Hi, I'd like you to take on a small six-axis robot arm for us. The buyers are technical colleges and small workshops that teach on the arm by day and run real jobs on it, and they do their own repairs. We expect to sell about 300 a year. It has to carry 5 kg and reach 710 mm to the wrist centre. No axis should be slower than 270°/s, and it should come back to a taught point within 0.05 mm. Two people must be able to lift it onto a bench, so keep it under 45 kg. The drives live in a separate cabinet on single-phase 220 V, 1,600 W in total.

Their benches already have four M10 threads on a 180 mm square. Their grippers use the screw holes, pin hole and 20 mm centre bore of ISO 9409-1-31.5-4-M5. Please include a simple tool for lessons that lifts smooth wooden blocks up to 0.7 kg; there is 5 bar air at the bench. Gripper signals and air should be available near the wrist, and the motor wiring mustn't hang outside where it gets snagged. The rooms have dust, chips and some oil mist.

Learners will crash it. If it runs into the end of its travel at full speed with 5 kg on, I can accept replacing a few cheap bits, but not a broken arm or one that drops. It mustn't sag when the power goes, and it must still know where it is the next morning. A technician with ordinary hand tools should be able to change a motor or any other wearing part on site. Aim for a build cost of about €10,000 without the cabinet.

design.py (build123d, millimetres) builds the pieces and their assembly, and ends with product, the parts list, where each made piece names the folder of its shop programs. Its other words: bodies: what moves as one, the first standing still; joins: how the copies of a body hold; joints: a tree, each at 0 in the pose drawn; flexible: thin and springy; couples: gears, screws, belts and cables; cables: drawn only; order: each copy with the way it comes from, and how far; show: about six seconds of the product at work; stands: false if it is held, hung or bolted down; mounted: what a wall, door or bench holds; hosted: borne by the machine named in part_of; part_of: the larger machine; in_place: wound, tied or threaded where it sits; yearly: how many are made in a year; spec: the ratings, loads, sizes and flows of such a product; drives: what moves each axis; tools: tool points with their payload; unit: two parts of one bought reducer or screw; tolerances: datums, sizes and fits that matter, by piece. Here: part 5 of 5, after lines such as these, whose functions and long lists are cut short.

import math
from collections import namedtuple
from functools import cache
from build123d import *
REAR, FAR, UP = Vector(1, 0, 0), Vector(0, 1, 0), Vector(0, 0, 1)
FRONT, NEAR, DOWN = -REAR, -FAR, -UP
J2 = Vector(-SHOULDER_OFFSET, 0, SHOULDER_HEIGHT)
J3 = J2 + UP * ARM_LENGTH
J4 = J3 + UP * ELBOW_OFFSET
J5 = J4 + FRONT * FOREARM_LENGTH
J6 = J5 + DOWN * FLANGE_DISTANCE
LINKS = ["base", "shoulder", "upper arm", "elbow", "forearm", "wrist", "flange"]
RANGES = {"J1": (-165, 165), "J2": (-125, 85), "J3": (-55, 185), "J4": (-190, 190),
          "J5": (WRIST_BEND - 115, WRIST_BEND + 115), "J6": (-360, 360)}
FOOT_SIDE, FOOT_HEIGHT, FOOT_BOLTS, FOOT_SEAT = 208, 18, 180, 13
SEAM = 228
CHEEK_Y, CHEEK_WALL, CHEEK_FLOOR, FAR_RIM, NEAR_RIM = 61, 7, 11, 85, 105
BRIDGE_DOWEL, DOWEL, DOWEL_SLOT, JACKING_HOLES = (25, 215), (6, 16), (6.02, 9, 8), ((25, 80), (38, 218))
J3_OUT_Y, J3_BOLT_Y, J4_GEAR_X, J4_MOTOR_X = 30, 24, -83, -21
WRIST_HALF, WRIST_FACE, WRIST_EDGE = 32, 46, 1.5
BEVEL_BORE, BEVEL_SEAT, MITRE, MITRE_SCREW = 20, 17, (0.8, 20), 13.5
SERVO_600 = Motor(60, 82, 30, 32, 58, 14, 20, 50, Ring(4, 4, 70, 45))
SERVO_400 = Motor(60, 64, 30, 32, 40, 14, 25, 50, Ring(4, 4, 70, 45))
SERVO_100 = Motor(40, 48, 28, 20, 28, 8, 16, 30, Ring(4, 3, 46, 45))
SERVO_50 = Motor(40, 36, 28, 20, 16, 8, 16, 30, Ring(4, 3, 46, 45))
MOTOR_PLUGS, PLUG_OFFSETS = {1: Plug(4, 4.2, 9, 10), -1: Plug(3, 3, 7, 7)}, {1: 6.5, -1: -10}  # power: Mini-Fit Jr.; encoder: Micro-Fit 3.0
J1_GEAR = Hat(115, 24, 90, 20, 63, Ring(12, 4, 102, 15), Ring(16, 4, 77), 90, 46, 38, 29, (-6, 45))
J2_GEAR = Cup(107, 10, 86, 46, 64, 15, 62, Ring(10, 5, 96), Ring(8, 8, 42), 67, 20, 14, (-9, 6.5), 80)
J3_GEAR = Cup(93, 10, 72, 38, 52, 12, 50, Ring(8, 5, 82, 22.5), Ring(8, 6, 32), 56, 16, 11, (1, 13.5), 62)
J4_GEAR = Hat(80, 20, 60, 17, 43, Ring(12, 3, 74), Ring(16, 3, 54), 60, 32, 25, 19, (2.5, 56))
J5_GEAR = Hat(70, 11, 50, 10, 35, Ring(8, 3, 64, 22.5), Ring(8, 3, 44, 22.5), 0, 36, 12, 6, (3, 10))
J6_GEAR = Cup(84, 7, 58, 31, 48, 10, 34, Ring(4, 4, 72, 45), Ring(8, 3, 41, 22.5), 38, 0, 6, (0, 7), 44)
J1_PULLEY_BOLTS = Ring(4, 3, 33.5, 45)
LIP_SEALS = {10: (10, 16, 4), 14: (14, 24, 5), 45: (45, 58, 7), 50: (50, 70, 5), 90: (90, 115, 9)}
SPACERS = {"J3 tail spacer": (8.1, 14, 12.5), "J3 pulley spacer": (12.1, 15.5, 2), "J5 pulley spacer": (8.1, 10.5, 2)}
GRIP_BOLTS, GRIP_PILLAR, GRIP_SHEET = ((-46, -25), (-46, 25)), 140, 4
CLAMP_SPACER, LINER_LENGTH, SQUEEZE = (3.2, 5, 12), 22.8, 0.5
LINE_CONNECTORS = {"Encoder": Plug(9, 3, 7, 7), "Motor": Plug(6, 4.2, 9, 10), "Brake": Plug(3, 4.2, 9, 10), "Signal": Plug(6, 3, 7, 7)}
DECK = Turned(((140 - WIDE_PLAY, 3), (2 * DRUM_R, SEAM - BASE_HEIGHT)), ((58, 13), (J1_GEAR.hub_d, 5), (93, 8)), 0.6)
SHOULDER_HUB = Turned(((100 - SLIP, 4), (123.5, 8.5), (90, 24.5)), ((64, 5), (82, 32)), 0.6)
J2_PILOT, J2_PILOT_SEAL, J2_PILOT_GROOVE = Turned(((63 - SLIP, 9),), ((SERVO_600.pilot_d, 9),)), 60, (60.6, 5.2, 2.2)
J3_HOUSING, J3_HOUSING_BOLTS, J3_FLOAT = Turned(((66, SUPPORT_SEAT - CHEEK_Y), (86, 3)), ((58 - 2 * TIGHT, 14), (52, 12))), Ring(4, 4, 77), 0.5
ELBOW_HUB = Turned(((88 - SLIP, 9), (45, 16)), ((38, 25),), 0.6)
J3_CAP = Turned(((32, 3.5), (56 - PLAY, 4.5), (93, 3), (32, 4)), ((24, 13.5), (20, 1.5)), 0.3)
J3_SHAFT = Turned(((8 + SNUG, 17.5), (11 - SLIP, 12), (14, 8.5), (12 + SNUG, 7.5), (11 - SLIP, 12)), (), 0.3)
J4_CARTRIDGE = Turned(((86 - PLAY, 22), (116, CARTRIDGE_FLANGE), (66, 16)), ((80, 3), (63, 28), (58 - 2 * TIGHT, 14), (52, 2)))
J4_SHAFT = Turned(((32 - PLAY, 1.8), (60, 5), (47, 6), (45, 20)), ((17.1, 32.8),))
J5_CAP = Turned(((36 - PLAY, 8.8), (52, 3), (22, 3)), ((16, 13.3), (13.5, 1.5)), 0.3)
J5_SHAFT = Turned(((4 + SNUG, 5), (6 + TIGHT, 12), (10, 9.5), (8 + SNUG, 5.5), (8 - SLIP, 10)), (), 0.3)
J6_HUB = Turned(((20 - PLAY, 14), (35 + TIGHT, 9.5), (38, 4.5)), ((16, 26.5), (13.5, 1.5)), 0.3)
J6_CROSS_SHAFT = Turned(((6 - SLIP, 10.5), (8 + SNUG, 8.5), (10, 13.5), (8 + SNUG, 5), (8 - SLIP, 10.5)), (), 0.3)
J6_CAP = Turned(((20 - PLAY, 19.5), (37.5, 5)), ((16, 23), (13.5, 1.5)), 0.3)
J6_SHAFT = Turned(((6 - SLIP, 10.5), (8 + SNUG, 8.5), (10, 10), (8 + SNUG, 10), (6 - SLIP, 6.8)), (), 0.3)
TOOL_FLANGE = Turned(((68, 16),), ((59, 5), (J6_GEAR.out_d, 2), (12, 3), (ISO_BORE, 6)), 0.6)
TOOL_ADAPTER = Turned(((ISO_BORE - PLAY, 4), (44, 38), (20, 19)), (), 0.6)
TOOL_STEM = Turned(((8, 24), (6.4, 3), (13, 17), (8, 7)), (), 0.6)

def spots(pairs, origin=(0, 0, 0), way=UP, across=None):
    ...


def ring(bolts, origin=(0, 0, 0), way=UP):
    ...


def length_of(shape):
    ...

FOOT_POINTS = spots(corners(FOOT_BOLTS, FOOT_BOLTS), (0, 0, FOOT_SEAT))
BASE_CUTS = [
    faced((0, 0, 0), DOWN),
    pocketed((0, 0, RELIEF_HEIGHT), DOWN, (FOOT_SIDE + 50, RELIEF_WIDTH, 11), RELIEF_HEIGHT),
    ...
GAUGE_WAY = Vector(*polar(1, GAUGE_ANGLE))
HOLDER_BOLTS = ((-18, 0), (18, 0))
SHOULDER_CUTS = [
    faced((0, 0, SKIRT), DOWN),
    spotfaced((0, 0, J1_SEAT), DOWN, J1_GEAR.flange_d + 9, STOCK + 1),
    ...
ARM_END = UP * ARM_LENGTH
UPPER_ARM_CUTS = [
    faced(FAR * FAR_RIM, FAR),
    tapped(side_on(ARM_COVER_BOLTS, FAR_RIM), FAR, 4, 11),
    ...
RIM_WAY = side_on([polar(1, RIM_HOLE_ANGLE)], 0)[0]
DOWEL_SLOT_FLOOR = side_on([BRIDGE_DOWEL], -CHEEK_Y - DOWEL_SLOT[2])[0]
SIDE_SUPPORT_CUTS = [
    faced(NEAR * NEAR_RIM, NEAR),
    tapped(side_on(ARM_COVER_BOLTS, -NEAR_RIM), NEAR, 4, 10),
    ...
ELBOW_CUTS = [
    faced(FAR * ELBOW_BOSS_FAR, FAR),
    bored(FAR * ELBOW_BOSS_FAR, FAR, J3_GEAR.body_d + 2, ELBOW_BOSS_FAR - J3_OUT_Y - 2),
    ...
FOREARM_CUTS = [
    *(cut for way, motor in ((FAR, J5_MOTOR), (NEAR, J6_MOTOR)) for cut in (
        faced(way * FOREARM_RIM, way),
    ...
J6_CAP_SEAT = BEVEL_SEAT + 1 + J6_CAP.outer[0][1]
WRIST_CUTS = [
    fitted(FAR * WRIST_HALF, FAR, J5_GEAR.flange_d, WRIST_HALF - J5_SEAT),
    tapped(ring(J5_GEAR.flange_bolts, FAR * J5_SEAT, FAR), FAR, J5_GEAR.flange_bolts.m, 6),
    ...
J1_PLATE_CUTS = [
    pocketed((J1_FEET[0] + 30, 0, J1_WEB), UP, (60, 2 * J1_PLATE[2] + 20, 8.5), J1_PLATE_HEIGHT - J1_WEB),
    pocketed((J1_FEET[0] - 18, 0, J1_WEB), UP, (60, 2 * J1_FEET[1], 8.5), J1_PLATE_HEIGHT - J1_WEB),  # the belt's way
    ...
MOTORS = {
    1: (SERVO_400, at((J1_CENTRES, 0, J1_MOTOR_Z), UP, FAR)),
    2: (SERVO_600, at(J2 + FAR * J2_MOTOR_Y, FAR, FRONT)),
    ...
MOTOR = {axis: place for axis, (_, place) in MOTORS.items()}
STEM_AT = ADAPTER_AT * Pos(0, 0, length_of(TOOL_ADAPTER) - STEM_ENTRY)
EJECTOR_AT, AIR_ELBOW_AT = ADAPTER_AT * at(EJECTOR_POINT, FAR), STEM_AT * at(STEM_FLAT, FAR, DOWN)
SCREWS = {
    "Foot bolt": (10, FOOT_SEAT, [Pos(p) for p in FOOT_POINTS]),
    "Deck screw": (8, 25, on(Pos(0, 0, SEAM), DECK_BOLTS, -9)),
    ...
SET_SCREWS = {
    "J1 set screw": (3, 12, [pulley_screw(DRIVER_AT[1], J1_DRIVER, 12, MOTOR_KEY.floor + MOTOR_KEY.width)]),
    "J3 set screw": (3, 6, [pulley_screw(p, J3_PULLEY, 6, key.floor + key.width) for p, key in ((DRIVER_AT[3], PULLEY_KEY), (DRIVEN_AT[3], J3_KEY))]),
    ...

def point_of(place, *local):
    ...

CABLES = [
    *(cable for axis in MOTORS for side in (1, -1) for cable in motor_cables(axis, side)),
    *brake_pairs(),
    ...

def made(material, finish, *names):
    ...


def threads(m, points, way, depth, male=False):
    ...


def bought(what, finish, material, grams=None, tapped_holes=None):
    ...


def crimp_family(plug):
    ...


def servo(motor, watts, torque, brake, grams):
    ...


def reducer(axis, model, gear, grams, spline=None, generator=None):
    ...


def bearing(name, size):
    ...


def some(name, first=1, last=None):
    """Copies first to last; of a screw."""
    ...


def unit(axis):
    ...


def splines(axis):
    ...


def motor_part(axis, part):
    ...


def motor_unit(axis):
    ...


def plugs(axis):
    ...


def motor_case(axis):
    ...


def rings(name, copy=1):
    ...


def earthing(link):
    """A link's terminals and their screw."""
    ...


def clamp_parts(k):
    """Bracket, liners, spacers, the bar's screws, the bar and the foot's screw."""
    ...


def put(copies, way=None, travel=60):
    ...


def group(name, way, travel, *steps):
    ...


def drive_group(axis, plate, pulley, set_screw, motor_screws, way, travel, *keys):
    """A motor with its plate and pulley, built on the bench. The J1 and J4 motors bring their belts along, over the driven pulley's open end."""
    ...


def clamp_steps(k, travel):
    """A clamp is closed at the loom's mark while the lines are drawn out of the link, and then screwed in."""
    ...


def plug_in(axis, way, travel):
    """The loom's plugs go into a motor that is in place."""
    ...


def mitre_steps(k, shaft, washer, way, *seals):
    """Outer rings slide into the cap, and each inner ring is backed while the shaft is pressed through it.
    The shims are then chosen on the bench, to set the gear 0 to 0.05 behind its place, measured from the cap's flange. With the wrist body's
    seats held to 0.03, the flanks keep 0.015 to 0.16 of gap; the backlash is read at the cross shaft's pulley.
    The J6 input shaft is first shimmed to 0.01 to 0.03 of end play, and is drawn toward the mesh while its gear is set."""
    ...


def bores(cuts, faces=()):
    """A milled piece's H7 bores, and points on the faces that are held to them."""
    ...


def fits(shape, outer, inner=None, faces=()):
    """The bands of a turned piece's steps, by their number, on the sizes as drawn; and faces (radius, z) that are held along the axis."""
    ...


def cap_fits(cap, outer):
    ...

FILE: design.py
def hinge(name, on_body, moves, place, axis):
    return {"name": name, "type": "hinge", "on": on_body, "moves": moves, "at": place, "axis": axis} | ({"range": RANGES[name]} if name in RANGES else {})


AXES = [((0, 0, SEAM), UP), (J2, FAR), (J3, FAR), (J4 + REAR * J4_GEAR_X, FRONT), (J5, FAR), (J6, DOWN)]
MOTOR_LINK = {1: "base", 2: "shoulder", 3: "upper arm", 4: "elbow", 5: "forearm", 6: "forearm"}
COUPLINGS = ["Air union-1", *(f"{line} line connector-1" for line in LINE_CONNECTORS)]
DOWEL_FLANKS = [DOWEL_SLOT_FLOOR + (side * DOWEL_SLOT[0] / 2, DOWEL_SLOT[2] / 2, 0) for side in (-1, 1)]
MITRE_SEATS = [Vector(0, -WRIST_HALF, BEVEL_BORE / 2 + 4), Vector(0, BEVEL_BORE / 2 + 4, -J6_CAP_SEAT)]
WHITE = "#f1f1ec paint"
ABOVE_BLOCK, ON_BLOCK = {"J2": -41, "J3": -18, "J5": 59}, {"J2": -59, "J3": -14, "J5": 73}

product = {
    "name": "Six-axis industrial robot arm, 5 kg, 710 mm",
    "yearly": 300,
    "pieces": {
        # The foundry delivers the links' castings heat treated to T6, for which the shop has no step of its own.
        **made("aluminium A356", WHITE, "Base", "Shoulder", "Upper arm", "Side support", "Belt cover", "Harness cover", "Elbow housing", "Forearm", "Forearm cover"),
        **made("PA12", WHITE, "Elbow cover"),
        **made("PA12", "white plastic", "J2 cable guide", "Coupling holder"),
        **made("TPU", "#ecebe2 plastic", "Stop pad", "J2 stop buffer", "J3 stop buffer"),
        **made("aluminium 1050-H14", "aluminium", "J2 crush block"),
        **made("aluminium 6061-T6", WHITE, "J1 deck", "Wrist body"),
        **made("aluminium 5052-H32", WHITE, "Rear panel", "Battery lid"),
        **made("aluminium 6061-T6", "aluminium", "J4 cartridge", "J3 bearing cap", "J5 bearing cap", "J6 bearing cap", "Wrist hub", "Tool adapter",
               "J2 pilot ring", "J3 idle housing",
               "J1 motor plate", "J1 input pulley", "J1 motor pulley", "J3 motor pulley", "J3 pulley", "J4 input pulley", "Wrist pulley"),
        **made("steel C45", "blackened steel", "Shoulder hub", "Elbow hub", "J4 shaft", "J3 input shaft", "J5 input shaft", "J6 cross shaft", "J6 input shaft",
               "J2 stop dog", "J3 stop dog"),
        **made("stainless steel 303", "stainless steel", "Tool flange", "Tool stem"),
        **made("mild steel S235", WHITE, "Stop block", "Stop dog"),
        **made("mild steel S235", "zinc steel", "Bottom plate", "Harness plate", "Zero plate", "J3 motor plate", "J4 motor plate", "Wrist motor plate",
               "J2 pressure ring", "J3 pressure ring", "Harness clamp", "Clamp bar"),
        **made("rubber NBR", "grey rubber", "Bottom gasket", "Panel gasket", "Lid gasket", "Arm gasket", "Elbow gasket", "Forearm gasket", "Clamp liner"),
        **made("PA6", "white plastic", "J1 cable sleeve", "J4 cable sleeve"),
        **made("FR4", "green plastic", "Junction board"),
        **made("aluminium 1050-H14", "aluminium", "J3 crush block"),
        **servo(SERVO_600, 600, 1.91, 1.9, (980, 400, 450, 90)),
        **servo(SERVO_400, 400, 1.27, 1.3, (750, 300, 450, 90)),
        **servo(SERVO_100, 100, 0.32, 0.32, (290, 90, 210, 50)),
        **servo(SERVO_50, 50, 0.16, 0.32, (210, 65, 210, 50)),
        **reducer(1, "SHG-25-80-2UH, hollow shaft,", J1_GEAR, (760, 960, 350, 28),
                  generator=threads(J1_PULLEY_BOLTS.m, ring(J1_PULLEY_BOLTS, (0, 0, J1_GEAR.shaft_span[0])), UP, 10)),
        **reducer(2, "CSG-25-100-2UH", J2_GEAR, (880, 360, 220, 30)),
        **reducer(3, "CSG-20-80-2UH", J3_GEAR, (620, 195, 140, 21), spline=threads(J3_GEAR.flange_bolts.m, ring(J3_GEAR.flange_bolts), UP, J3_GEAR.flange)),
        **reducer(4, "SHG-17-50-2UH, hollow shaft ordered with a flat,", J4_GEAR, (370, 440, 170, 20)),
        **reducer(5, "size 14, 80:1, short hat type, ordered with a seat for the input shaft's bearing,", J5_GEAR, (130, 215, 50, 15)),
        **reducer(6, "size 14, 50:1, cup type, ordered in a square housing,", J6_GEAR, (310, 160, 40, 5)),
        **bearing("J2 idle bearing", "6818"), **bearing("Elbow bearing", "6809"), **bearing("J5 idle bearing", "6807"),
        # The small bearings are shielded on both sides and greased for life, with C3 clearance.
        **bearing("J3 input bearing", "6901"), **bearing("J3 tail bearing", "688"), **bearing("Wrist bearing", "688"), **bearing("J5 tail bearing", "624"),
        **{name: bought("radial shaft seal {} x {} x {}".format(*LIP_SEALS[d]), "black rubber", "rubber NBR")
           for name, d in (("J2 lip seal", 90), ("Elbow lip seal", 45), ("J5 lip seal", 50), ("J3 input seal", 14), ("Wrist input seal", 10))},
        **{f"J{axis} O-ring": {"bought": f"ORING {gear.o_ring}x1.5"} for axis, gear in ((2, J2_GEAR), (3, J3_GEAR), (6, J6_GEAR))},
        "J2 pilot O-ring": {"bought": f"ORING {J2_PILOT_SEAL}x1.5"},
        **{f"J{axis} belt": bought(f"toothed belt HTD {size}", "black rubber", "rubber CR")
           for axis, size in ((1, "285-5M-9"), (3, "500-5M-9"), (4, "210-3M-6"), (5, "285-3M-6"), (6, "390-3M-6"))},
        # All screws and set screws go in with medium thread lock, which also seals those in through holes.
        **{name: {"bought": f"ISO4762 M{m}x{length}", "finish": "stainless steel" if "cover" in name else "blackened steel"}
           for name, (m, length, _) in SCREWS.items()},
        **{name: {"bought": f"ISO4026 M{m}x{length}", "finish": "blackened steel"} for name, (m, length, _) in SET_SCREWS.items()},
        "Foot bolt": bought("socket head screw M10, long enough for the bench", "zinc steel", "steel", 28,
                            threads(10, [(0, 0, 0)], DOWN, FOOT_SEAT, male=True)) | {"hosted": True},
        "Plate washer": {"bought": "ISO7089 M5"},
        "Forearm washer": {"bought": "ISO7089 M5"},
        "Wrist plate washer": {"bought": "ISO7089 M4"},
        "Stop pad washer": {"bought": "ISO7089 M4"},
        "Standoff": {"bought": "STANDOFF M3x8"},
        "Support dowel": {"bought": "ISO2338 6x16"},
        "Tool dowel": {"bought": "ISO2338 5x10"},
        "Stem nut": {"bought": "ISO4035 M8"},
        "Backup cell": bought("lithium cell ER14505, AA size, 3.6 V, for encoder backup", "#6a3d9a plastic", "steel", 18),
        "Cell holder": bought("holder for two AA cells, with clips, spring contacts and leads", "black plastic", "PP", 14, threads(3, spots(HOLDER_BOLTS), UP, 7.5)),
        "Mitre gear": bought("mitre bevel gear, module 0.8, 20 teeth, hardened, bore 6", "blackened steel", "steel", 9, threads(3, [(6, 0, MITRE_SCREW)], FRONT, 3)),
        "Motor key": bought("parallel key DIN 6885 A 5 x 5 x 10", "steel", "steel"),
        "Pulley key": bought("parallel key DIN 6885 A 5 x 5 x 16", "steel", "steel"),
        "J3 key": bought("parallel key DIN 6885 A 4 x 4 x 8", "steel", "steel"),
        "J2 end washer": bought("shaft end washer 5.3 x 19 x 2", "steel", "steel"),
        **{f"J{axis} end washer": bought("shaft end washer 3.2 x 10 x 2", "steel", "steel") for axis in (3, 6)},
        **{name: bought("bearing spacer {} x {} x {}".format(*size), "steel", "steel") for name, size in SPACERS.items()},
        "Mitre shim": bought("shim rings DIN 988 6 x 12, a pack of 0.1 to 1 in steps of 0.05", "steel", "steel"),
        "J6 bearing shim": bought("outer ring shims 13 x 15.8, a pack of 0.4 to 1.3 in steps of 0.01", "steel", "steel"),
        "Wave washer": bought("wave washer for preloading ball bearings, 12 x 15.8, 1.6 high when free, 15 N at 0.7", "blackened steel", "spring steel"),
        "J3 circlip": bought("circlip without lugs SB 24, 1 thick", "blackened steel", "spring steel") | {"flexible": True},
        "Wrist circlip": bought("circlip without lugs SB 16, 1 thick", "blackened steel", "spring steel") | {"flexible": True},
        "Harness pillar": bought(f"hexagon pillar M5 x {GRIP_PILLAR}, male and female", "zinc steel", "steel", None,
                                 threads(5, [(0, 0, 0)], DOWN, 7, male=True) + threads(5, [(0, 0, GRIP_PILLAR)], DOWN, 10)),
        "J1 cable grommet": bought("split strain relief grommet for a 22 mm hole", "black rubber", "rubber NBR"),
        "J4 cable grommet": bought("split strain relief grommet for a 16 mm hole", "black rubber", "rubber NBR"),
        "Earth terminal": bought("toothed ring terminal M4, for 2.5 mm2", "tin", "copper"),
        "Clamp spacer": bought("spacer sleeve {} x {} x {}".format(*CLAMP_SPACER), "zinc steel", "steel"),
        "Cable tie": bought("cable tie 3.6 x 140", "black plastic", "PA6"),
        **{f"{line} line connector": bought(f"wire-to-wire plug and socket, {crimp_family(plug)}", "dark grey plastic", "PA6 V0", round(plug.columns * plug.pitch / 2))
           for line, plug in LINE_CONNECTORS.items()},
        "Air union": bought("push-in straight union for 4 mm tube", "blue plastic", "PBT-GF30", 2),
        "Root plug": bought("closing plug for a 44 mm hole", "white rubber", "rubber EPDM"),
        "Track plug": bought("push-in closing plug for a 5 mm hole, head 7, shank 3 long", "black rubber", "rubber NBR"),
        **{f"Connector {part}": bought("heavy-duty rectangular connector 16B, 72 pins, 250 V 10 A", finish, material, grams)
           for part, finish, material, grams in (("housing", "#8b8f94 paint", "aluminium", 130), ("insert", "#c9c5b8 plastic", "PC V0", 190),
                                                 ("hood", "#8b8f94 paint", "aluminium", 230), ("lever", "black plastic", "PA6", 25),
                                                 ("gland", "chrome", "brass", 110))},
        "Motor lead plug": bought(f"cable plug, {crimp_family(MOTOR_PLUGS[1])}", "white plastic", "PA6 V0", 4),
        "Encoder lead plug": bought(f"cable plug, {crimp_family(MOTOR_PLUGS[-1])}", "black plastic", "PA6 V0", 2),
        "Tool socket": bought("flanged signal socket, 12 pins, 24 V 1 A", "chrome", "zinc", 30),
        "Air fitting": bought("push-in wall fitting M6, with a barb inside", "chrome", "brass", 8, threads(6, [(0, 0, 0)], DOWN, 5, male=True)),
        "Air elbow": bought("push-in elbow M5 for 4 mm tube", "dark grey plastic", "brass", 4, threads(5, [(0, 0, 0)], DOWN, 3, male=True)),
        "Vacuum ejector": bought("vacuum ejector, 0.5 mm nozzle, 5 bar, for 4 mm tube", "aluminium", "aluminium", 14),
        "Suction cup": bought("bellows suction cup, 24 mm", "black rubber", "rubber NBR", 4),
    },
    "bodies": {
        "base": ["Base-1"],
        "shoulder": ["Shoulder-1", "J1 flexspline-1", "J1 crossed roller bearing-1", "J1 cable sleeve-1", "J1 cable grommet-2", "Stop dog-1", "J2 circular spline-1",
                     "J2 crossed roller bearing-1", "J2 O-ring-1", "Shoulder hub-1", "J2 idle bearing inner ring-1", "J2 stop dog-1", *motor_case(2),
                     *some("J1 output screw"), *some("Dog screw"), *some("J2 spline screw"), *some("J2 motor screw"), *some("Hub screw", 1, 6),
                     *some("Blanking screw", 2, 7), *some("Stop screw"), "J2 stop buffer-1", "J2 cable guide-1", "Cable tie-1", *some("Guide screw"),
                     "J2 pilot ring-1", "J2 pilot O-ring-1", *some("J2 crush block", 1, 2), *earthing(2)],
        "upper arm": ["Upper arm-1", "Side support-1", "Belt cover-1", "Harness cover-1", "J2 flexspline-1", "J2 idle bearing outer ring-1",
                      "J2 lip seal-1", "J3 circular spline-1", "J3 crossed roller bearing-1", "J3 O-ring-1", "J3 bearing cap-1", "J3 circlip-1",
                      "J3 belt-1", "J3 motor plate-1", "Elbow bearing outer ring-1", "Elbow lip seal-1", *motor_case(3),
                      "J3 input bearing outer ring-1", "J3 input seal-1", "J2 pressure ring-1", "Support dowel-1", *clamp_parts(1), *clamp_parts(2),
                      *some("Arm gasket", 1, 2), *some("J2 output screw"), *some("Support screw"), *some("Arm cover screw"),
                      *some("J3 spline screw"), *some("Large motor screw", 5), *some("Plate screw", 1, 4), *some("Plate washer", 5, 8),
                      "Coupling holder-1", *some("Coupling holder screw"), *COUPLINGS, "J3 idle housing-1", *some("Idle housing screw"), "Cheek screw-1",
                      *some("Blanking screw", 8, 9), "Blanking screw-13", *some("Track plug", 1, 2), *earthing(3)],
        "elbow": ["Elbow housing-1", "Elbow hub-1", "Elbow gasket-1", "Elbow cover-1", "J3 flexspline-1", "Elbow bearing inner ring-1",
                  "Elbow bearing outer ring-2", "Elbow lip seal-2", "J4 flexspline-1", "J4 crossed roller bearing-1", "J4 cartridge-1", "J4 belt-1",
                  *clamp_parts(3), "J3 tail bearing outer ring-1", "J3 pressure ring-1", *earthing(4),
                  "J3 stop dog-1", *some("J3 dog screw"), "J3 stop buffer-1", *some("J3 crush block", 1, 2), *some("Blanking screw", 10, 11),
                  "J4 motor plate-1", *motor_case(4), *some("J3 output screw"), *some("Hub screw", 7), *some("Elbow cover screw"),
                  *some("Cartridge screw with thread lock"), *some("J4 flange screw"), *some("Small motor screw", 1, 4), *some("Plate screw", 5), *some("Plate washer", 9, 10)],
        "forearm": ["Forearm-1", "J4 circular spline-1", "J4 shaft-1", "J4 cable sleeve-1", "Elbow bearing inner ring-2", "Root plug-1", "Tool socket-1",
                    "J4 cable grommet-1", "Air fitting-2", "J5 circular spline-1", "J5 bearing cap-1", "J5 idle bearing outer ring-1", "Wrist circlip-1", "J5 belt-1",
                    "J6 belt-1", *motor_case(5), *motor_case(6), "Wrist bearing outer ring-1", "Wrist input seal-1", *some("Wrist motor plate", 1, 2),
                    *some("Forearm gasket", 1, 2), *some("Forearm cover", 1, 2), *some("J4 output screw"), *some("Forearm screw"), *some("Socket screw"),
                    *some("Forearm cover screw"), *some("J5 spline screw"), *some("Small motor screw", 5), *some("Wrist plate screw"),
                    *some("Wrist plate washer", 1, 8), *some("Forearm washer", 1, 6), "Blanking screw-12", *earthing(5)],
        "wrist": ["Wrist body-1", "J5 flexspline-1", "J5 crossed roller bearing-1", "J5 lip seal-1", "Wrist hub-1", "J5 idle bearing inner ring-1",
                  "J6 bearing cap-1", "J6 circular spline-1", "J6 crossed roller bearing-1", "J6 O-ring-1", "Zero hole screw-1",
                  *some("Wrist bearing outer ring", 2, 5), *some("Wrist circlip", 2, 3), *some("J5 output screw"), *some("Wrist hub screw"),
                  *some("J6 cap screw"), *some("J6 spline screw"), "J5 tail bearing outer ring-1", "Wrist input seal-2", "Wave washer-1", "J6 bearing shim-1"],
        "flange": ["Tool flange-1", "J6 flexspline-1", "Tool adapter-1", "Tool dowel-1", "Tool stem-1", "Stem nut-1", "Suction cup-1",
                   "Vacuum ejector-1", "Air elbow-1", "Ejector screw-1", *some("J6 output screw"), *some("Tool screw")],
        "J1 input": ["J1 wave generator-1", "J1 input pulley-1", *some("J1 pulley screw")],
        "J1 rotor": [motor_part(1, "rotor"), "J1 motor pulley-1", "Pulley key-1", "J1 set screw-1"],
        "J2 rotor": [motor_part(2, "rotor"), "J2 wave generator-1", "Motor key-1", "J2 end washer-1", "J2 end screw with thread lock-1"],
        "J3 input": ["J3 input shaft-1", "J3 wave generator-1", "J3 key-1", "J3 key-2", "J3 end washer-1", "J3 end screw with thread lock-1", "J3 pulley-1", "J3 set screw-2",
                     "J3 input bearing inner ring-1", "J3 tail bearing inner ring-1", "J3 tail spacer-1", "J3 pulley spacer-1"],
        "J3 rotor": [motor_part(3, "rotor"), "J3 motor pulley-1", "Pulley key-2", "J3 set screw-1"],
        "J4 input": ["J4 wave generator-1", "J4 input pulley-1", "J4 set screw-1"],
        "J4 rotor": [motor_part(4, "rotor"), "Wrist pulley-1", "Wrist set screw-1"],
        "J5 input": ["J5 input shaft-1", "J5 wave generator-1", "Wrist pulley-4", "Wrist set screw-4", "Wrist bearing inner ring-1",
                     "J5 tail bearing inner ring-1", "J5 pulley spacer-1"],
        "J5 rotor": [motor_part(5, "rotor"), "Wrist pulley-2", "Wrist set screw-2"],
        "J6 input": ["J6 input shaft-1", "J6 wave generator-1", "Mitre gear-2", "Mitre set screw-2", "Mitre shim-2", *some("Wrist bearing inner ring", 4, 5),
                     "J6 end washer-1", "J6 end screw with thread lock-1"],
        "J6 cross": ["J6 cross shaft-1", "Mitre gear-1", "Mitre set screw-1", "Wrist pulley-5", "Wrist set screw-5", "Mitre shim-1", *some("Wrist bearing inner ring", 2, 3)],
        "J6 rotor": [motor_part(6, "rotor"), "Wrist pulley-3", "Wrist set screw-3"],
    },
    "joins": [
        *([standoff, "Bottom plate-1", "press"] for standoff in some("Standoff", 1, 4)),
        *([f"J{axis} stop buffer-1", f"J{axis} stop dog-1", "clamp"] for axis in (2, 3)),
        *([f"J{axis} stop buffer-1", crush, "clamp"] for axis in (2, 3) for crush in some(f"J{axis} crush block", 1, 2)),
        *([f"Clamp liner-{2 * k - side}", f"{jaw}-{k}", "glue"] for k in (1, 2, 3) for side, jaw in enumerate(("Clamp bar", "Harness clamp"))),
        ["J2 pilot ring-1", motor_part(2, "stator"), "glue"],
        *([plug, motor_part(axis, "encoder"), "press"] for axis in MOTORS for plug in plugs(axis)),  # pushed in and latched
        # Dowels are m6 in H7, drawn at their nominal size
        ["Support dowel-1", "Upper arm-1", "press"],
        # Rings sit in transition fits between shoulders, circlips and seals; the 45 and 90 inner rings are push fits that float
        *([ring_copy, seat, "press"] for name, copy, shaft, housing in (
            ("J2 idle bearing", 1, "Shoulder hub-1", "Side support-1"), ("Elbow bearing", 1, "Elbow hub-1", "J3 idle housing-1"),
            ("Elbow bearing", 2, "J4 shaft-1", "J4 cartridge-1"),
        ) for ring_copy, seat in zip(rings(name, copy), (shaft, housing))),
        # The small bearings and the J5 idle bearing are tight on their shafts only; their outer rings slide into H7 bores.
        *([f"{name} inner ring-{k}", shaft, "press"] for name, copies, shaft in (
            ("J3 input bearing", [1], "J3 input shaft-1"), ("J3 tail bearing", [1], "J3 input shaft-1"), ("J5 tail bearing", [1], "J5 input shaft-1"),
            ("Wrist bearing", [1], "J5 input shaft-1"), ("Wrist bearing", [2, 3], "J6 cross shaft-1"), ("Wrist bearing", [4, 5], "J6 input shaft-1"),
            ("J5 idle bearing", [1], "Wrist hub-1"),
        ) for k in copies),
        ["J3 input seal-1", "J3 bearing cap-1", "press"], ["Wrist input seal-1", "J5 bearing cap-1", "press"], ["Wrist input seal-2", "Wrist hub-1", "press"],
        *([cell, "Cell holder-1", "snap"] for cell in some("Backup cell", 1, 2)), ["Cable tie-1", "J2 cable guide-1", "tie"],
        *([line, "Coupling holder-1", "snap"] for line in COUPLINGS),
        ["J2 lip seal-1", "Side support-1", "press"], ["Elbow lip seal-1", "J3 idle housing-1", "press"],
        ["Elbow lip seal-2", "J4 cartridge-1", "press"], ["J5 lip seal-1", "Wrist body-1", "press"],
        ["J1 cable grommet-1", "Harness plate-1", "press"], ["J1 cable grommet-2", "J1 cable sleeve-1", "press"],
        ["J4 cable grommet-1", "Forearm-1", "press"], ["J1 cable sleeve-1", "Shoulder-1", "glue"], ["J4 cable sleeve-1", "J4 shaft-1", "glue"],
        # Driven by a flat, and kept on by a light press with retaining compound, made with the shaft's free end on an anvil
        ["J5 wave generator-1", "J5 input shaft-1", "press"],
        ["Root plug-1", "Forearm-1", "snap"], ["Tool dowel-1", "Tool flange-1", "press"], ["Suction cup-1", "Tool stem-1", "snap"],
        ["Track plug-1", "Upper arm-1", "press"], ["Track plug-2", "Side support-1", "press"],
    ],
    "joints": [
        *(hinge(f"J{k + 1}", LINKS[k], LINKS[k + 1], *axis) for k, axis in enumerate(AXES)),
        *(hinge(f"J{k} input", LINKS[k - 1], f"J{k} input", *AXES[k - 1]) for k in (1, 3, 4, 5, 6)),
        hinge("J6 cross", "wrist", "J6 cross", J5, NEAR),
        *(hinge(f"J{k} rotor", MOTOR_LINK[k], f"J{k} rotor", MOTOR[k].position, Plane(MOTOR[k]).z_dir) for k in MOTORS),
    ],
    "couples": [
        *({"follows": f"J{k} {'rotor' if k == 2 else 'input'}", "drive": f"J{k}", "ratio": ratio, "unit": True,
           "between": [f"J{k} wave generator-1", f"J{k} {'circular spline' if k == 4 else 'flexspline'}-1"]}
          for k, ratio in {1: -80, 2: -100, 3: -80, 4: 51, 5: -80, 6: -50}.items()),
        {"follows": "J6 cross", "drive": "J6 input", "ratio": -1, "between": ["Mitre gear-1", "Mitre gear-2"]},
        *({"follows": f"J{k} rotor", "drive": "J6 cross" if k == 6 else f"J{k} input", "between": pair, "belt": f"J{k} belt-1"} for k, pair in {
            1: ["J1 motor pulley-1", "J1 input pulley-1"], 3: ["J3 motor pulley-1", "J3 pulley-1"], 4: ["Wrist pulley-1", "J4 input pulley-1"],
            5: ["Wrist pulley-2", "Wrist pulley-4"], 6: ["Wrist pulley-3", "Wrist pulley-5"]}.items()),
    ],
    # Rated: the motor's torque through the ratio at 75 to 80 %, within the reducer's mean torque. Peak: the drives' limit, set to the reducer's.
    "drives": [{"joint": f"J{k}", "by": [motor_part(k, "stator"), motor_part(k, "rotor")], "rated": rated, "peak": peak, "speed": speed, "brake": True}
               | ({"with": "J5"} if k == 6 else {})
               for k, (rated, peak, speed) in {1: (80, 178, 375), 2: (140, 204, 300), 3: (61, 96, 375),
                                               4: (20, 44, 370), 5: (10, 30, 375), 6: (6, 18, 600)}.items()],
    # The payload is that of the flange. The fitted cup holds 22 N, and is for blocks of up to 0.7 kg.
    "tools": [{"on": "Tool flange-1", "at": J6, "payload_kg": 5}],
    "cables": CABLES,
    # Both looms are crimped and tested on the bench, and the axes are zeroed before the covers close. The flanges of the bearing caps,
    # the idle housing and the reducers' outputs are set with flange sealant, and the gear rooms are greased
    "order": [
        put("Base-1"), put("J1 deck-1", UP), put(some("Deck screw"), UP), put("Blanking screw-1", GAUGE_WAY),
        put("Stop block-1", UP), put(some("Stop block screw"), UP), put("Stop pad-1", UP), put("Stop pad washer-1", UP), put("Stop pad screw-1", UP),
        put("Zero plate-1", FRONT), put(some("Zero plate screw"), FRONT),
        *group("shoulder", UP, 80, put("Shoulder-1"), *group("sleeve", DOWN, 90, put("J1 cable sleeve-1"), put("J1 cable grommet-2", UP)),
               put(unit(1), DOWN, 100), put(some("J1 output screw"), DOWN, 100),
               put("J1 input pulley-1", DOWN), put(some("J1 pulley screw"), DOWN), put("Stop dog-1", FRONT), put(some("Dog screw"), FRONT),
               put(some("Blanking screw", 2, 3), FAR), put(some("Blanking screw", 4, 7), NEAR)),
        put(some("J1 spline screw"), DOWN, 230),
        *drive_group(1, "J1 motor plate-1", "J1 motor pulley-1", "J1 set screw-1", some("Large motor screw", 1, 4), DOWN, 210, "Pulley key-1"),
        put(some("Plate washer", 1, 4), DOWN, 200), put(some("J1 plate screw"), DOWN, 210), put(some("Belt tension screw"), REAR),
        plug_in(1, DOWN, 100), put(some("Harness pillar", 1, 2), DOWN, 220),
        *group("harness plate", DOWN, 130, put("Harness plate-1"), put("J1 cable grommet-1", UP)), put(some("Harness plate screw"), DOWN, 140),
        *(put(name, DOWN) for name in earthing(1)), *(put(name, NEAR, 100) for name in earthing(2)),

        put("J2 O-ring-1", FAR, 80), put(splines(2), FAR, 90), put(some("J2 spline screw"), FAR, 90),
        put("J2 stop dog-1", FAR), put(some("Stop screw"), FAR),
        *group("J2 buffer", FAR, 60, put("J2 stop buffer-1"), put(some("J2 crush block", 1, 2), NEAR)),
        put("Shoulder hub-1", NEAR), put(some("Hub screw", 1, 6), NEAR),
        # The J2 motor goes in and out through the hub with its wave generator on. To change it, the arm is laid on its stop, and only the harness
        # cover, the tie and the cable guide come off.
        *group("J2 motor", NEAR, 150, put(motor_unit(2)), put("Motor key-1", FRONT),
               *(put(name, FAR) for name in ("J2 pilot ring-1", "J2 pilot O-ring-1", "J2 wave generator-1", "J2 end washer-1", "J2 end screw with thread lock-1"))),
        put(some("J2 motor screw"), NEAR, 150),
        *group("upper arm", FAR, 160, put("Upper arm-1"), put("Cheek screw-1", NEAR), put("Track plug-1", RIM_WAY)),
        put("J2 pressure ring-1", FAR), put(some("J2 output screw"), FAR),

        put("J3 O-ring-1", NEAR), put(splines(3), NEAR),
        *group("J3 input", FAR, 70, put("J3 bearing cap-1"),
               *(put(name, NEAR) for name in (rings("J3 input bearing"), "J3 circlip-1", "J3 input seal-1", "J3 input shaft-1")), put("J3 key-1", REAR),
               *(put(name, NEAR) for name in ("J3 wave generator-1", "J3 tail spacer-1", rings("J3 tail bearing"), "J3 end washer-1", "J3 end screw with thread lock-1")),
               put("J3 pulley spacer-1", FAR), put("J3 key-2", REAR), put("J3 pulley-1", FAR), put("J3 set screw-2", REAR)),
        put(some("J3 spline screw"), FAR),
        *drive_group(3, "J3 motor plate-1", "J3 motor pulley-1", "J3 set screw-1", some("Large motor screw", 5), FAR, 140, "Pulley key-2"),
        put(some("Plate washer", 5, 8), FAR), put(some("Plate screw", 1, 4), FAR),
        put("Elbow housing-1", NEAR), put("J3 pressure ring-1", NEAR, 110), put(some("J3 output screw"), NEAR, 110),

        *group("J4 cartridge", FRONT, 90, put(unit(4)), put("J4 shaft-1", FRONT), put(some("J4 output screw"), FRONT), put("J4 cable sleeve-1", FRONT, 100),
               put(rings("Elbow bearing", 2), FRONT), put("Elbow lip seal-2", FRONT), put("J4 cartridge-1", FRONT), put(some("J4 flange screw"), REAR),
               put("J4 input pulley-1", REAR), put("J4 set screw-1", FAR)),
        put(some("Cartridge screw with thread lock"), FRONT),
        *drive_group(4, "J4 motor plate-1", "Wrist pulley-1", "Wrist set screw-1", some("Small motor screw", 1, 4), REAR, 100),
        put(some("Plate washer", 9, 10), REAR, 110), put(some("Plate screw", 5), REAR, 110),
        *clamp_steps(3, 90),
        plug_in(4, REAR, 60), *(put(name, REAR) for name in earthing(4)), put(some("Blanking screw", 10, 11), UP),
        put("Elbow hub-1", NEAR), put(some("Hub screw", 7), NEAR),
        put("J3 stop dog-1", NEAR), put(some("J3 dog screw"), NEAR),
        *group("J3 buffer", NEAR, 60, put("J3 stop buffer-1"), put(some("J3 crush block", 1, 2), FAR)), put("Support dowel-1", NEAR),
        *group("side support", NEAR, 70, put("Side support-1"), put(rings("J2 idle bearing"), FAR), put("J2 lip seal-1", FAR), put("Blanking screw-13", RIM_WAY)),
        put(some("Support screw"), NEAR),
        # The idle housing settles on the J3 journal, and is screwed tight with J3 at mid travel.
        *group("idle housing", NEAR, 60, put("J3 idle housing-1"), put(rings("Elbow bearing"), FAR), put("Elbow lip seal-1", FAR)),
        put(some("Idle housing screw"), NEAR), put("J2 cable guide-1", NEAR, 80), put(some("Guide screw"), NEAR, 80),
        plug_in(2, NEAR, 40), {"put": plugs(3), "path": [DOWN * 15, NEAR * 100]}, {"put": ["Cable tie-1"], "in_place": "tied"},
        *(put(name, NEAR) for name in (*earthing(3), "Coupling holder-1", some("Coupling holder screw"))),
        *clamp_steps(1, 60), *clamp_steps(2, 60), put(COUPLINGS, NEAR),

        put("Forearm-1", FRONT), put(some("Forearm washer", 1, 6), FRONT, 280), put(some("Forearm screw"), FRONT, 280),
        put("J4 cable grommet-1", FRONT, 280), put("Blanking screw-12", DOWN), put("Root plug-1", FRONT, 130),
        put("Tool socket-1", UP), put(some("Socket screw"), UP), put("Air fitting-2", UP),
        *group("wrist", FRONT, 100, put("J6 bearing cap-1"), *mitre_steps(2, "J6 input shaft-1", "J6 bearing shim-1", DOWN),
               put("Wrist body-1", UP), put(some("J6 cap screw"), DOWN),
               put("J6 wave generator-1", DOWN), put("J6 end washer-1", DOWN), put("J6 end screw with thread lock-1", DOWN),
               put("J6 O-ring-1", DOWN), put(splines(6), DOWN), put(some("J6 spline screw"), DOWN),
               put(splines(5), FAR), put(some("J5 output screw"), FAR), put("J5 lip seal-1", FAR), put("Zero hole screw-1", FRONT)),
        *group("J5 input", FAR, 60, put("J5 bearing cap-1"),
               *(put(name, NEAR) for name in (rings("Wrist bearing"), "Wrist circlip-1", "Wrist input seal-1", "J5 input shaft-1",
                                              "J5 wave generator-1", rings("J5 tail bearing"))),
               put("J5 pulley spacer-1", FAR), put("Wrist pulley-4", FAR), put("Wrist set screw-4", REAR)),
        put(some("J5 spline screw"), FAR),
        # The idle bearing is pressed on the bare hub, whose flange lies on the anvil. Hub and bearing then slide into wrist body and fork.
        *group("wrist hub", NEAR, 60, put("Wrist hub-1"), put(rings("J5 idle bearing"), FAR),
               *mitre_steps(1, "J6 cross shaft-1", "Wave washer-1", NEAR, "Wrist input seal-2")),
        put(some("Wrist hub screw"), NEAR), put("Wrist pulley-5", NEAR), put("Wrist set screw-5", REAR, 30),
        *drive_group(5, "Wrist motor plate-1", "Wrist pulley-2", "Wrist set screw-2", some("Small motor screw", 5, 8), FAR, 110),
        put(some("Wrist plate washer", 1, 4), FAR), put(some("Wrist plate screw", 1, 4), FAR), plug_in(5, NEAR, 50),
        *drive_group(6, "Wrist motor plate-2", "Wrist pulley-3", "Wrist set screw-3", some("Small motor screw", 9), NEAR, 110),
        put(some("Wrist plate washer", 5, 8), NEAR), put(some("Wrist plate screw", 5), NEAR),
        plug_in(6, FAR, 50), *(put(name, NEAR) for name in earthing(5)),
        # The dowel is pressed into the loose flange, so that no press force passes the J6 output bearing.
        *group("tool flange", DOWN, 60, put("Tool flange-1"), put("Tool dowel-1", DOWN)), put(some("J6 output screw"), DOWN),

        put("Bottom gasket-1", DOWN),
        *group("bottom plate", DOWN, 40, put("Bottom plate-1"), put(some("Standoff", 1, 4), DOWN), put("Junction board-1", UP), put(some("Board screw"), UP)),
        put(some("Bottom screw"), DOWN), put("Panel gasket-1", REAR), put("Rear panel-1", REAR), put(some("Panel screw"), REAR), put("Air fitting-1", REAR),
        put(["Connector housing-1", "Connector insert-1", "Connector lever-1"], REAR), put(some("Connector screw"), REAR),
        put("Lid gasket-1", REAR),
        *group("cells", REAR, 40, put("Cell holder-1"), put("Battery lid-1", REAR), put(some("Holder screw"), REAR), put(some("Backup cell", 1, 2), FRONT)),
        put(some("Lid screw"), REAR), put("Blanking screw-8", FAR), put("Blanking screw-9", NEAR), put("Track plug-2", UP),
        put("Arm gasket-1", FAR), put("Belt cover-1", FAR), put(some("Arm cover screw", 1, 10), FAR),
        put("Arm gasket-2", NEAR), put("Harness cover-1", NEAR), put(some("Arm cover screw", 11), NEAR),
        put("Elbow gasket-1", REAR), put("Elbow cover-1", REAR), put(some("Elbow cover screw"), REAR),
        put("Forearm gasket-1", FAR), put("Forearm cover-1", FAR), put(some("Forearm cover screw", 1, 9), FAR),
        put("Forearm gasket-2", NEAR), put("Forearm cover-2", NEAR), put(some("Forearm cover screw", 10), NEAR),

        *({"put": [bolt], "path": [UP * 40, (p.X, p.Y, 0)]} for bolt, p in zip(some("Foot bolt"), FOOT_POINTS)),
        put(["Connector hood-1", "Connector gland-1"], REAR),
        put("Tool adapter-1", DOWN), put(some("Tool screw"), DOWN, 80), put("Vacuum ejector-1", NEAR), put("Ejector screw-1", NEAR),
        *group("stem", DOWN, 40, put("Tool stem-1"), put("Stem nut-1", UP), put("Suction cup-1", DOWN)), put("Air elbow-1", NEAR),
    ],
    "show": [
        {"move": {"J1": 40, **ABOVE_BLOCK}, "seconds": 1.1},
        {"move": ON_BLOCK, "seconds": 0.5},
        {"move": ABOVE_BLOCK, "seconds": 0.5},
        {"move": {"J1": -10, "J2": -5, "J3": 30, "J4": 45, "J5": 130, "J6": -60}, "seconds": 1.3},
        {"move": {"J1": -60, "J4": 0, "J6": 90, **ABOVE_BLOCK}, "seconds": 1.3},
        {"move": ON_BLOCK, "seconds": 0.5},
        {"move": {"J1": 0, "J2": 0, "J3": 0, "J5": 0, "J6": 0}, "seconds": 1.3},
    ],
    "stands": False,
    "part_of": "work bench on which the arm is bolted",
    "mounted": ["Base-1"],

    "tolerances": {
        "Base": bores(BASE_CUTS), "Shoulder": bores(SHOULDER_CUTS), "Upper arm": bores(UPPER_ARM_CUTS),
        "Side support": bores(SIDE_SUPPORT_CUTS, DOWEL_FLANKS) | {"datums": [ARM_END / 2 + NEAR * CHEEK_Y, NEAR * (CHEEK_Y + 5), DOWEL_FLANKS[0]]},
        "Elbow housing": bores(ELBOW_CUTS), "Forearm": bores(FOREARM_CUTS),
        "Wrist body": bores(WRIST_CUTS, MITRE_SEATS) | {"datums": [MITRE_SEATS[0], NEAR * (WRIST_HALF - 5), DOWN * (WRIST_FACE - 4)]},
        "J2 pilot ring": fits(J2_PILOT, {0: "h7"}, {0: "H7"}), "J3 idle housing": fits(J3_HOUSING, {}, {0: "H7"}),
        "J1 motor plate": bores(J1_PLATE_CUTS), "J1 deck": fits(DECK, {0: "h7"}, {1: "H7"}),
        "Shoulder hub": fits(SHOULDER_HUB, {0: "h6", 2: "h6"}), "Elbow hub": fits(ELBOW_HUB, {0: "h6", 1: "h6"}),
        "J4 cartridge": fits(J4_CARTRIDGE, {0: "h7"}, {0: "H7", 2: "H7"}), "J4 shaft": fits(J4_SHAFT, {0: "h6", 3: "h6"}),
        "J3 bearing cap": cap_fits(J3_CAP, {1: "js7"}), "J5 bearing cap": cap_fits(J5_CAP, {0: "js7"}),
        "Wrist hub": cap_fits(J6_HUB, {0: "js7", 1: "js6"}), "J6 bearing cap": cap_fits(J6_CAP, {0: "js7"}),
        **{name: fits(shaft, {0: "js5", 1: "js5", 2: "h8", 3: "js5", 4: "js5"})
           for name, shaft in (("J3 input shaft", J3_SHAFT), ("J5 input shaft", J5_SHAFT), ("J6 cross shaft", J6_CROSS_SHAFT), ("J6 input shaft", J6_SHAFT))},
        "Tool flange": fits(TOOL_FLANGE, {}, {1: "H7", 3: "H7"}), "Tool adapter": fits(TOOL_ADAPTER, {0: "js7"}),
    },
    "spec": {
        "grams": 40600,
        "volts": 220, "watts": 1600, "mates": [["Tool flange-1", "PCD 31.5"]],
        "flows": [{"of": "air", "bar": 0.6, "in": point_of(STEM_AT, 0, 0, length_of(TOOL_STEM) + 1), "out": point_of(AIR_ELBOW_AT, 8, 0, 14), "bore": 2}],
    },
}
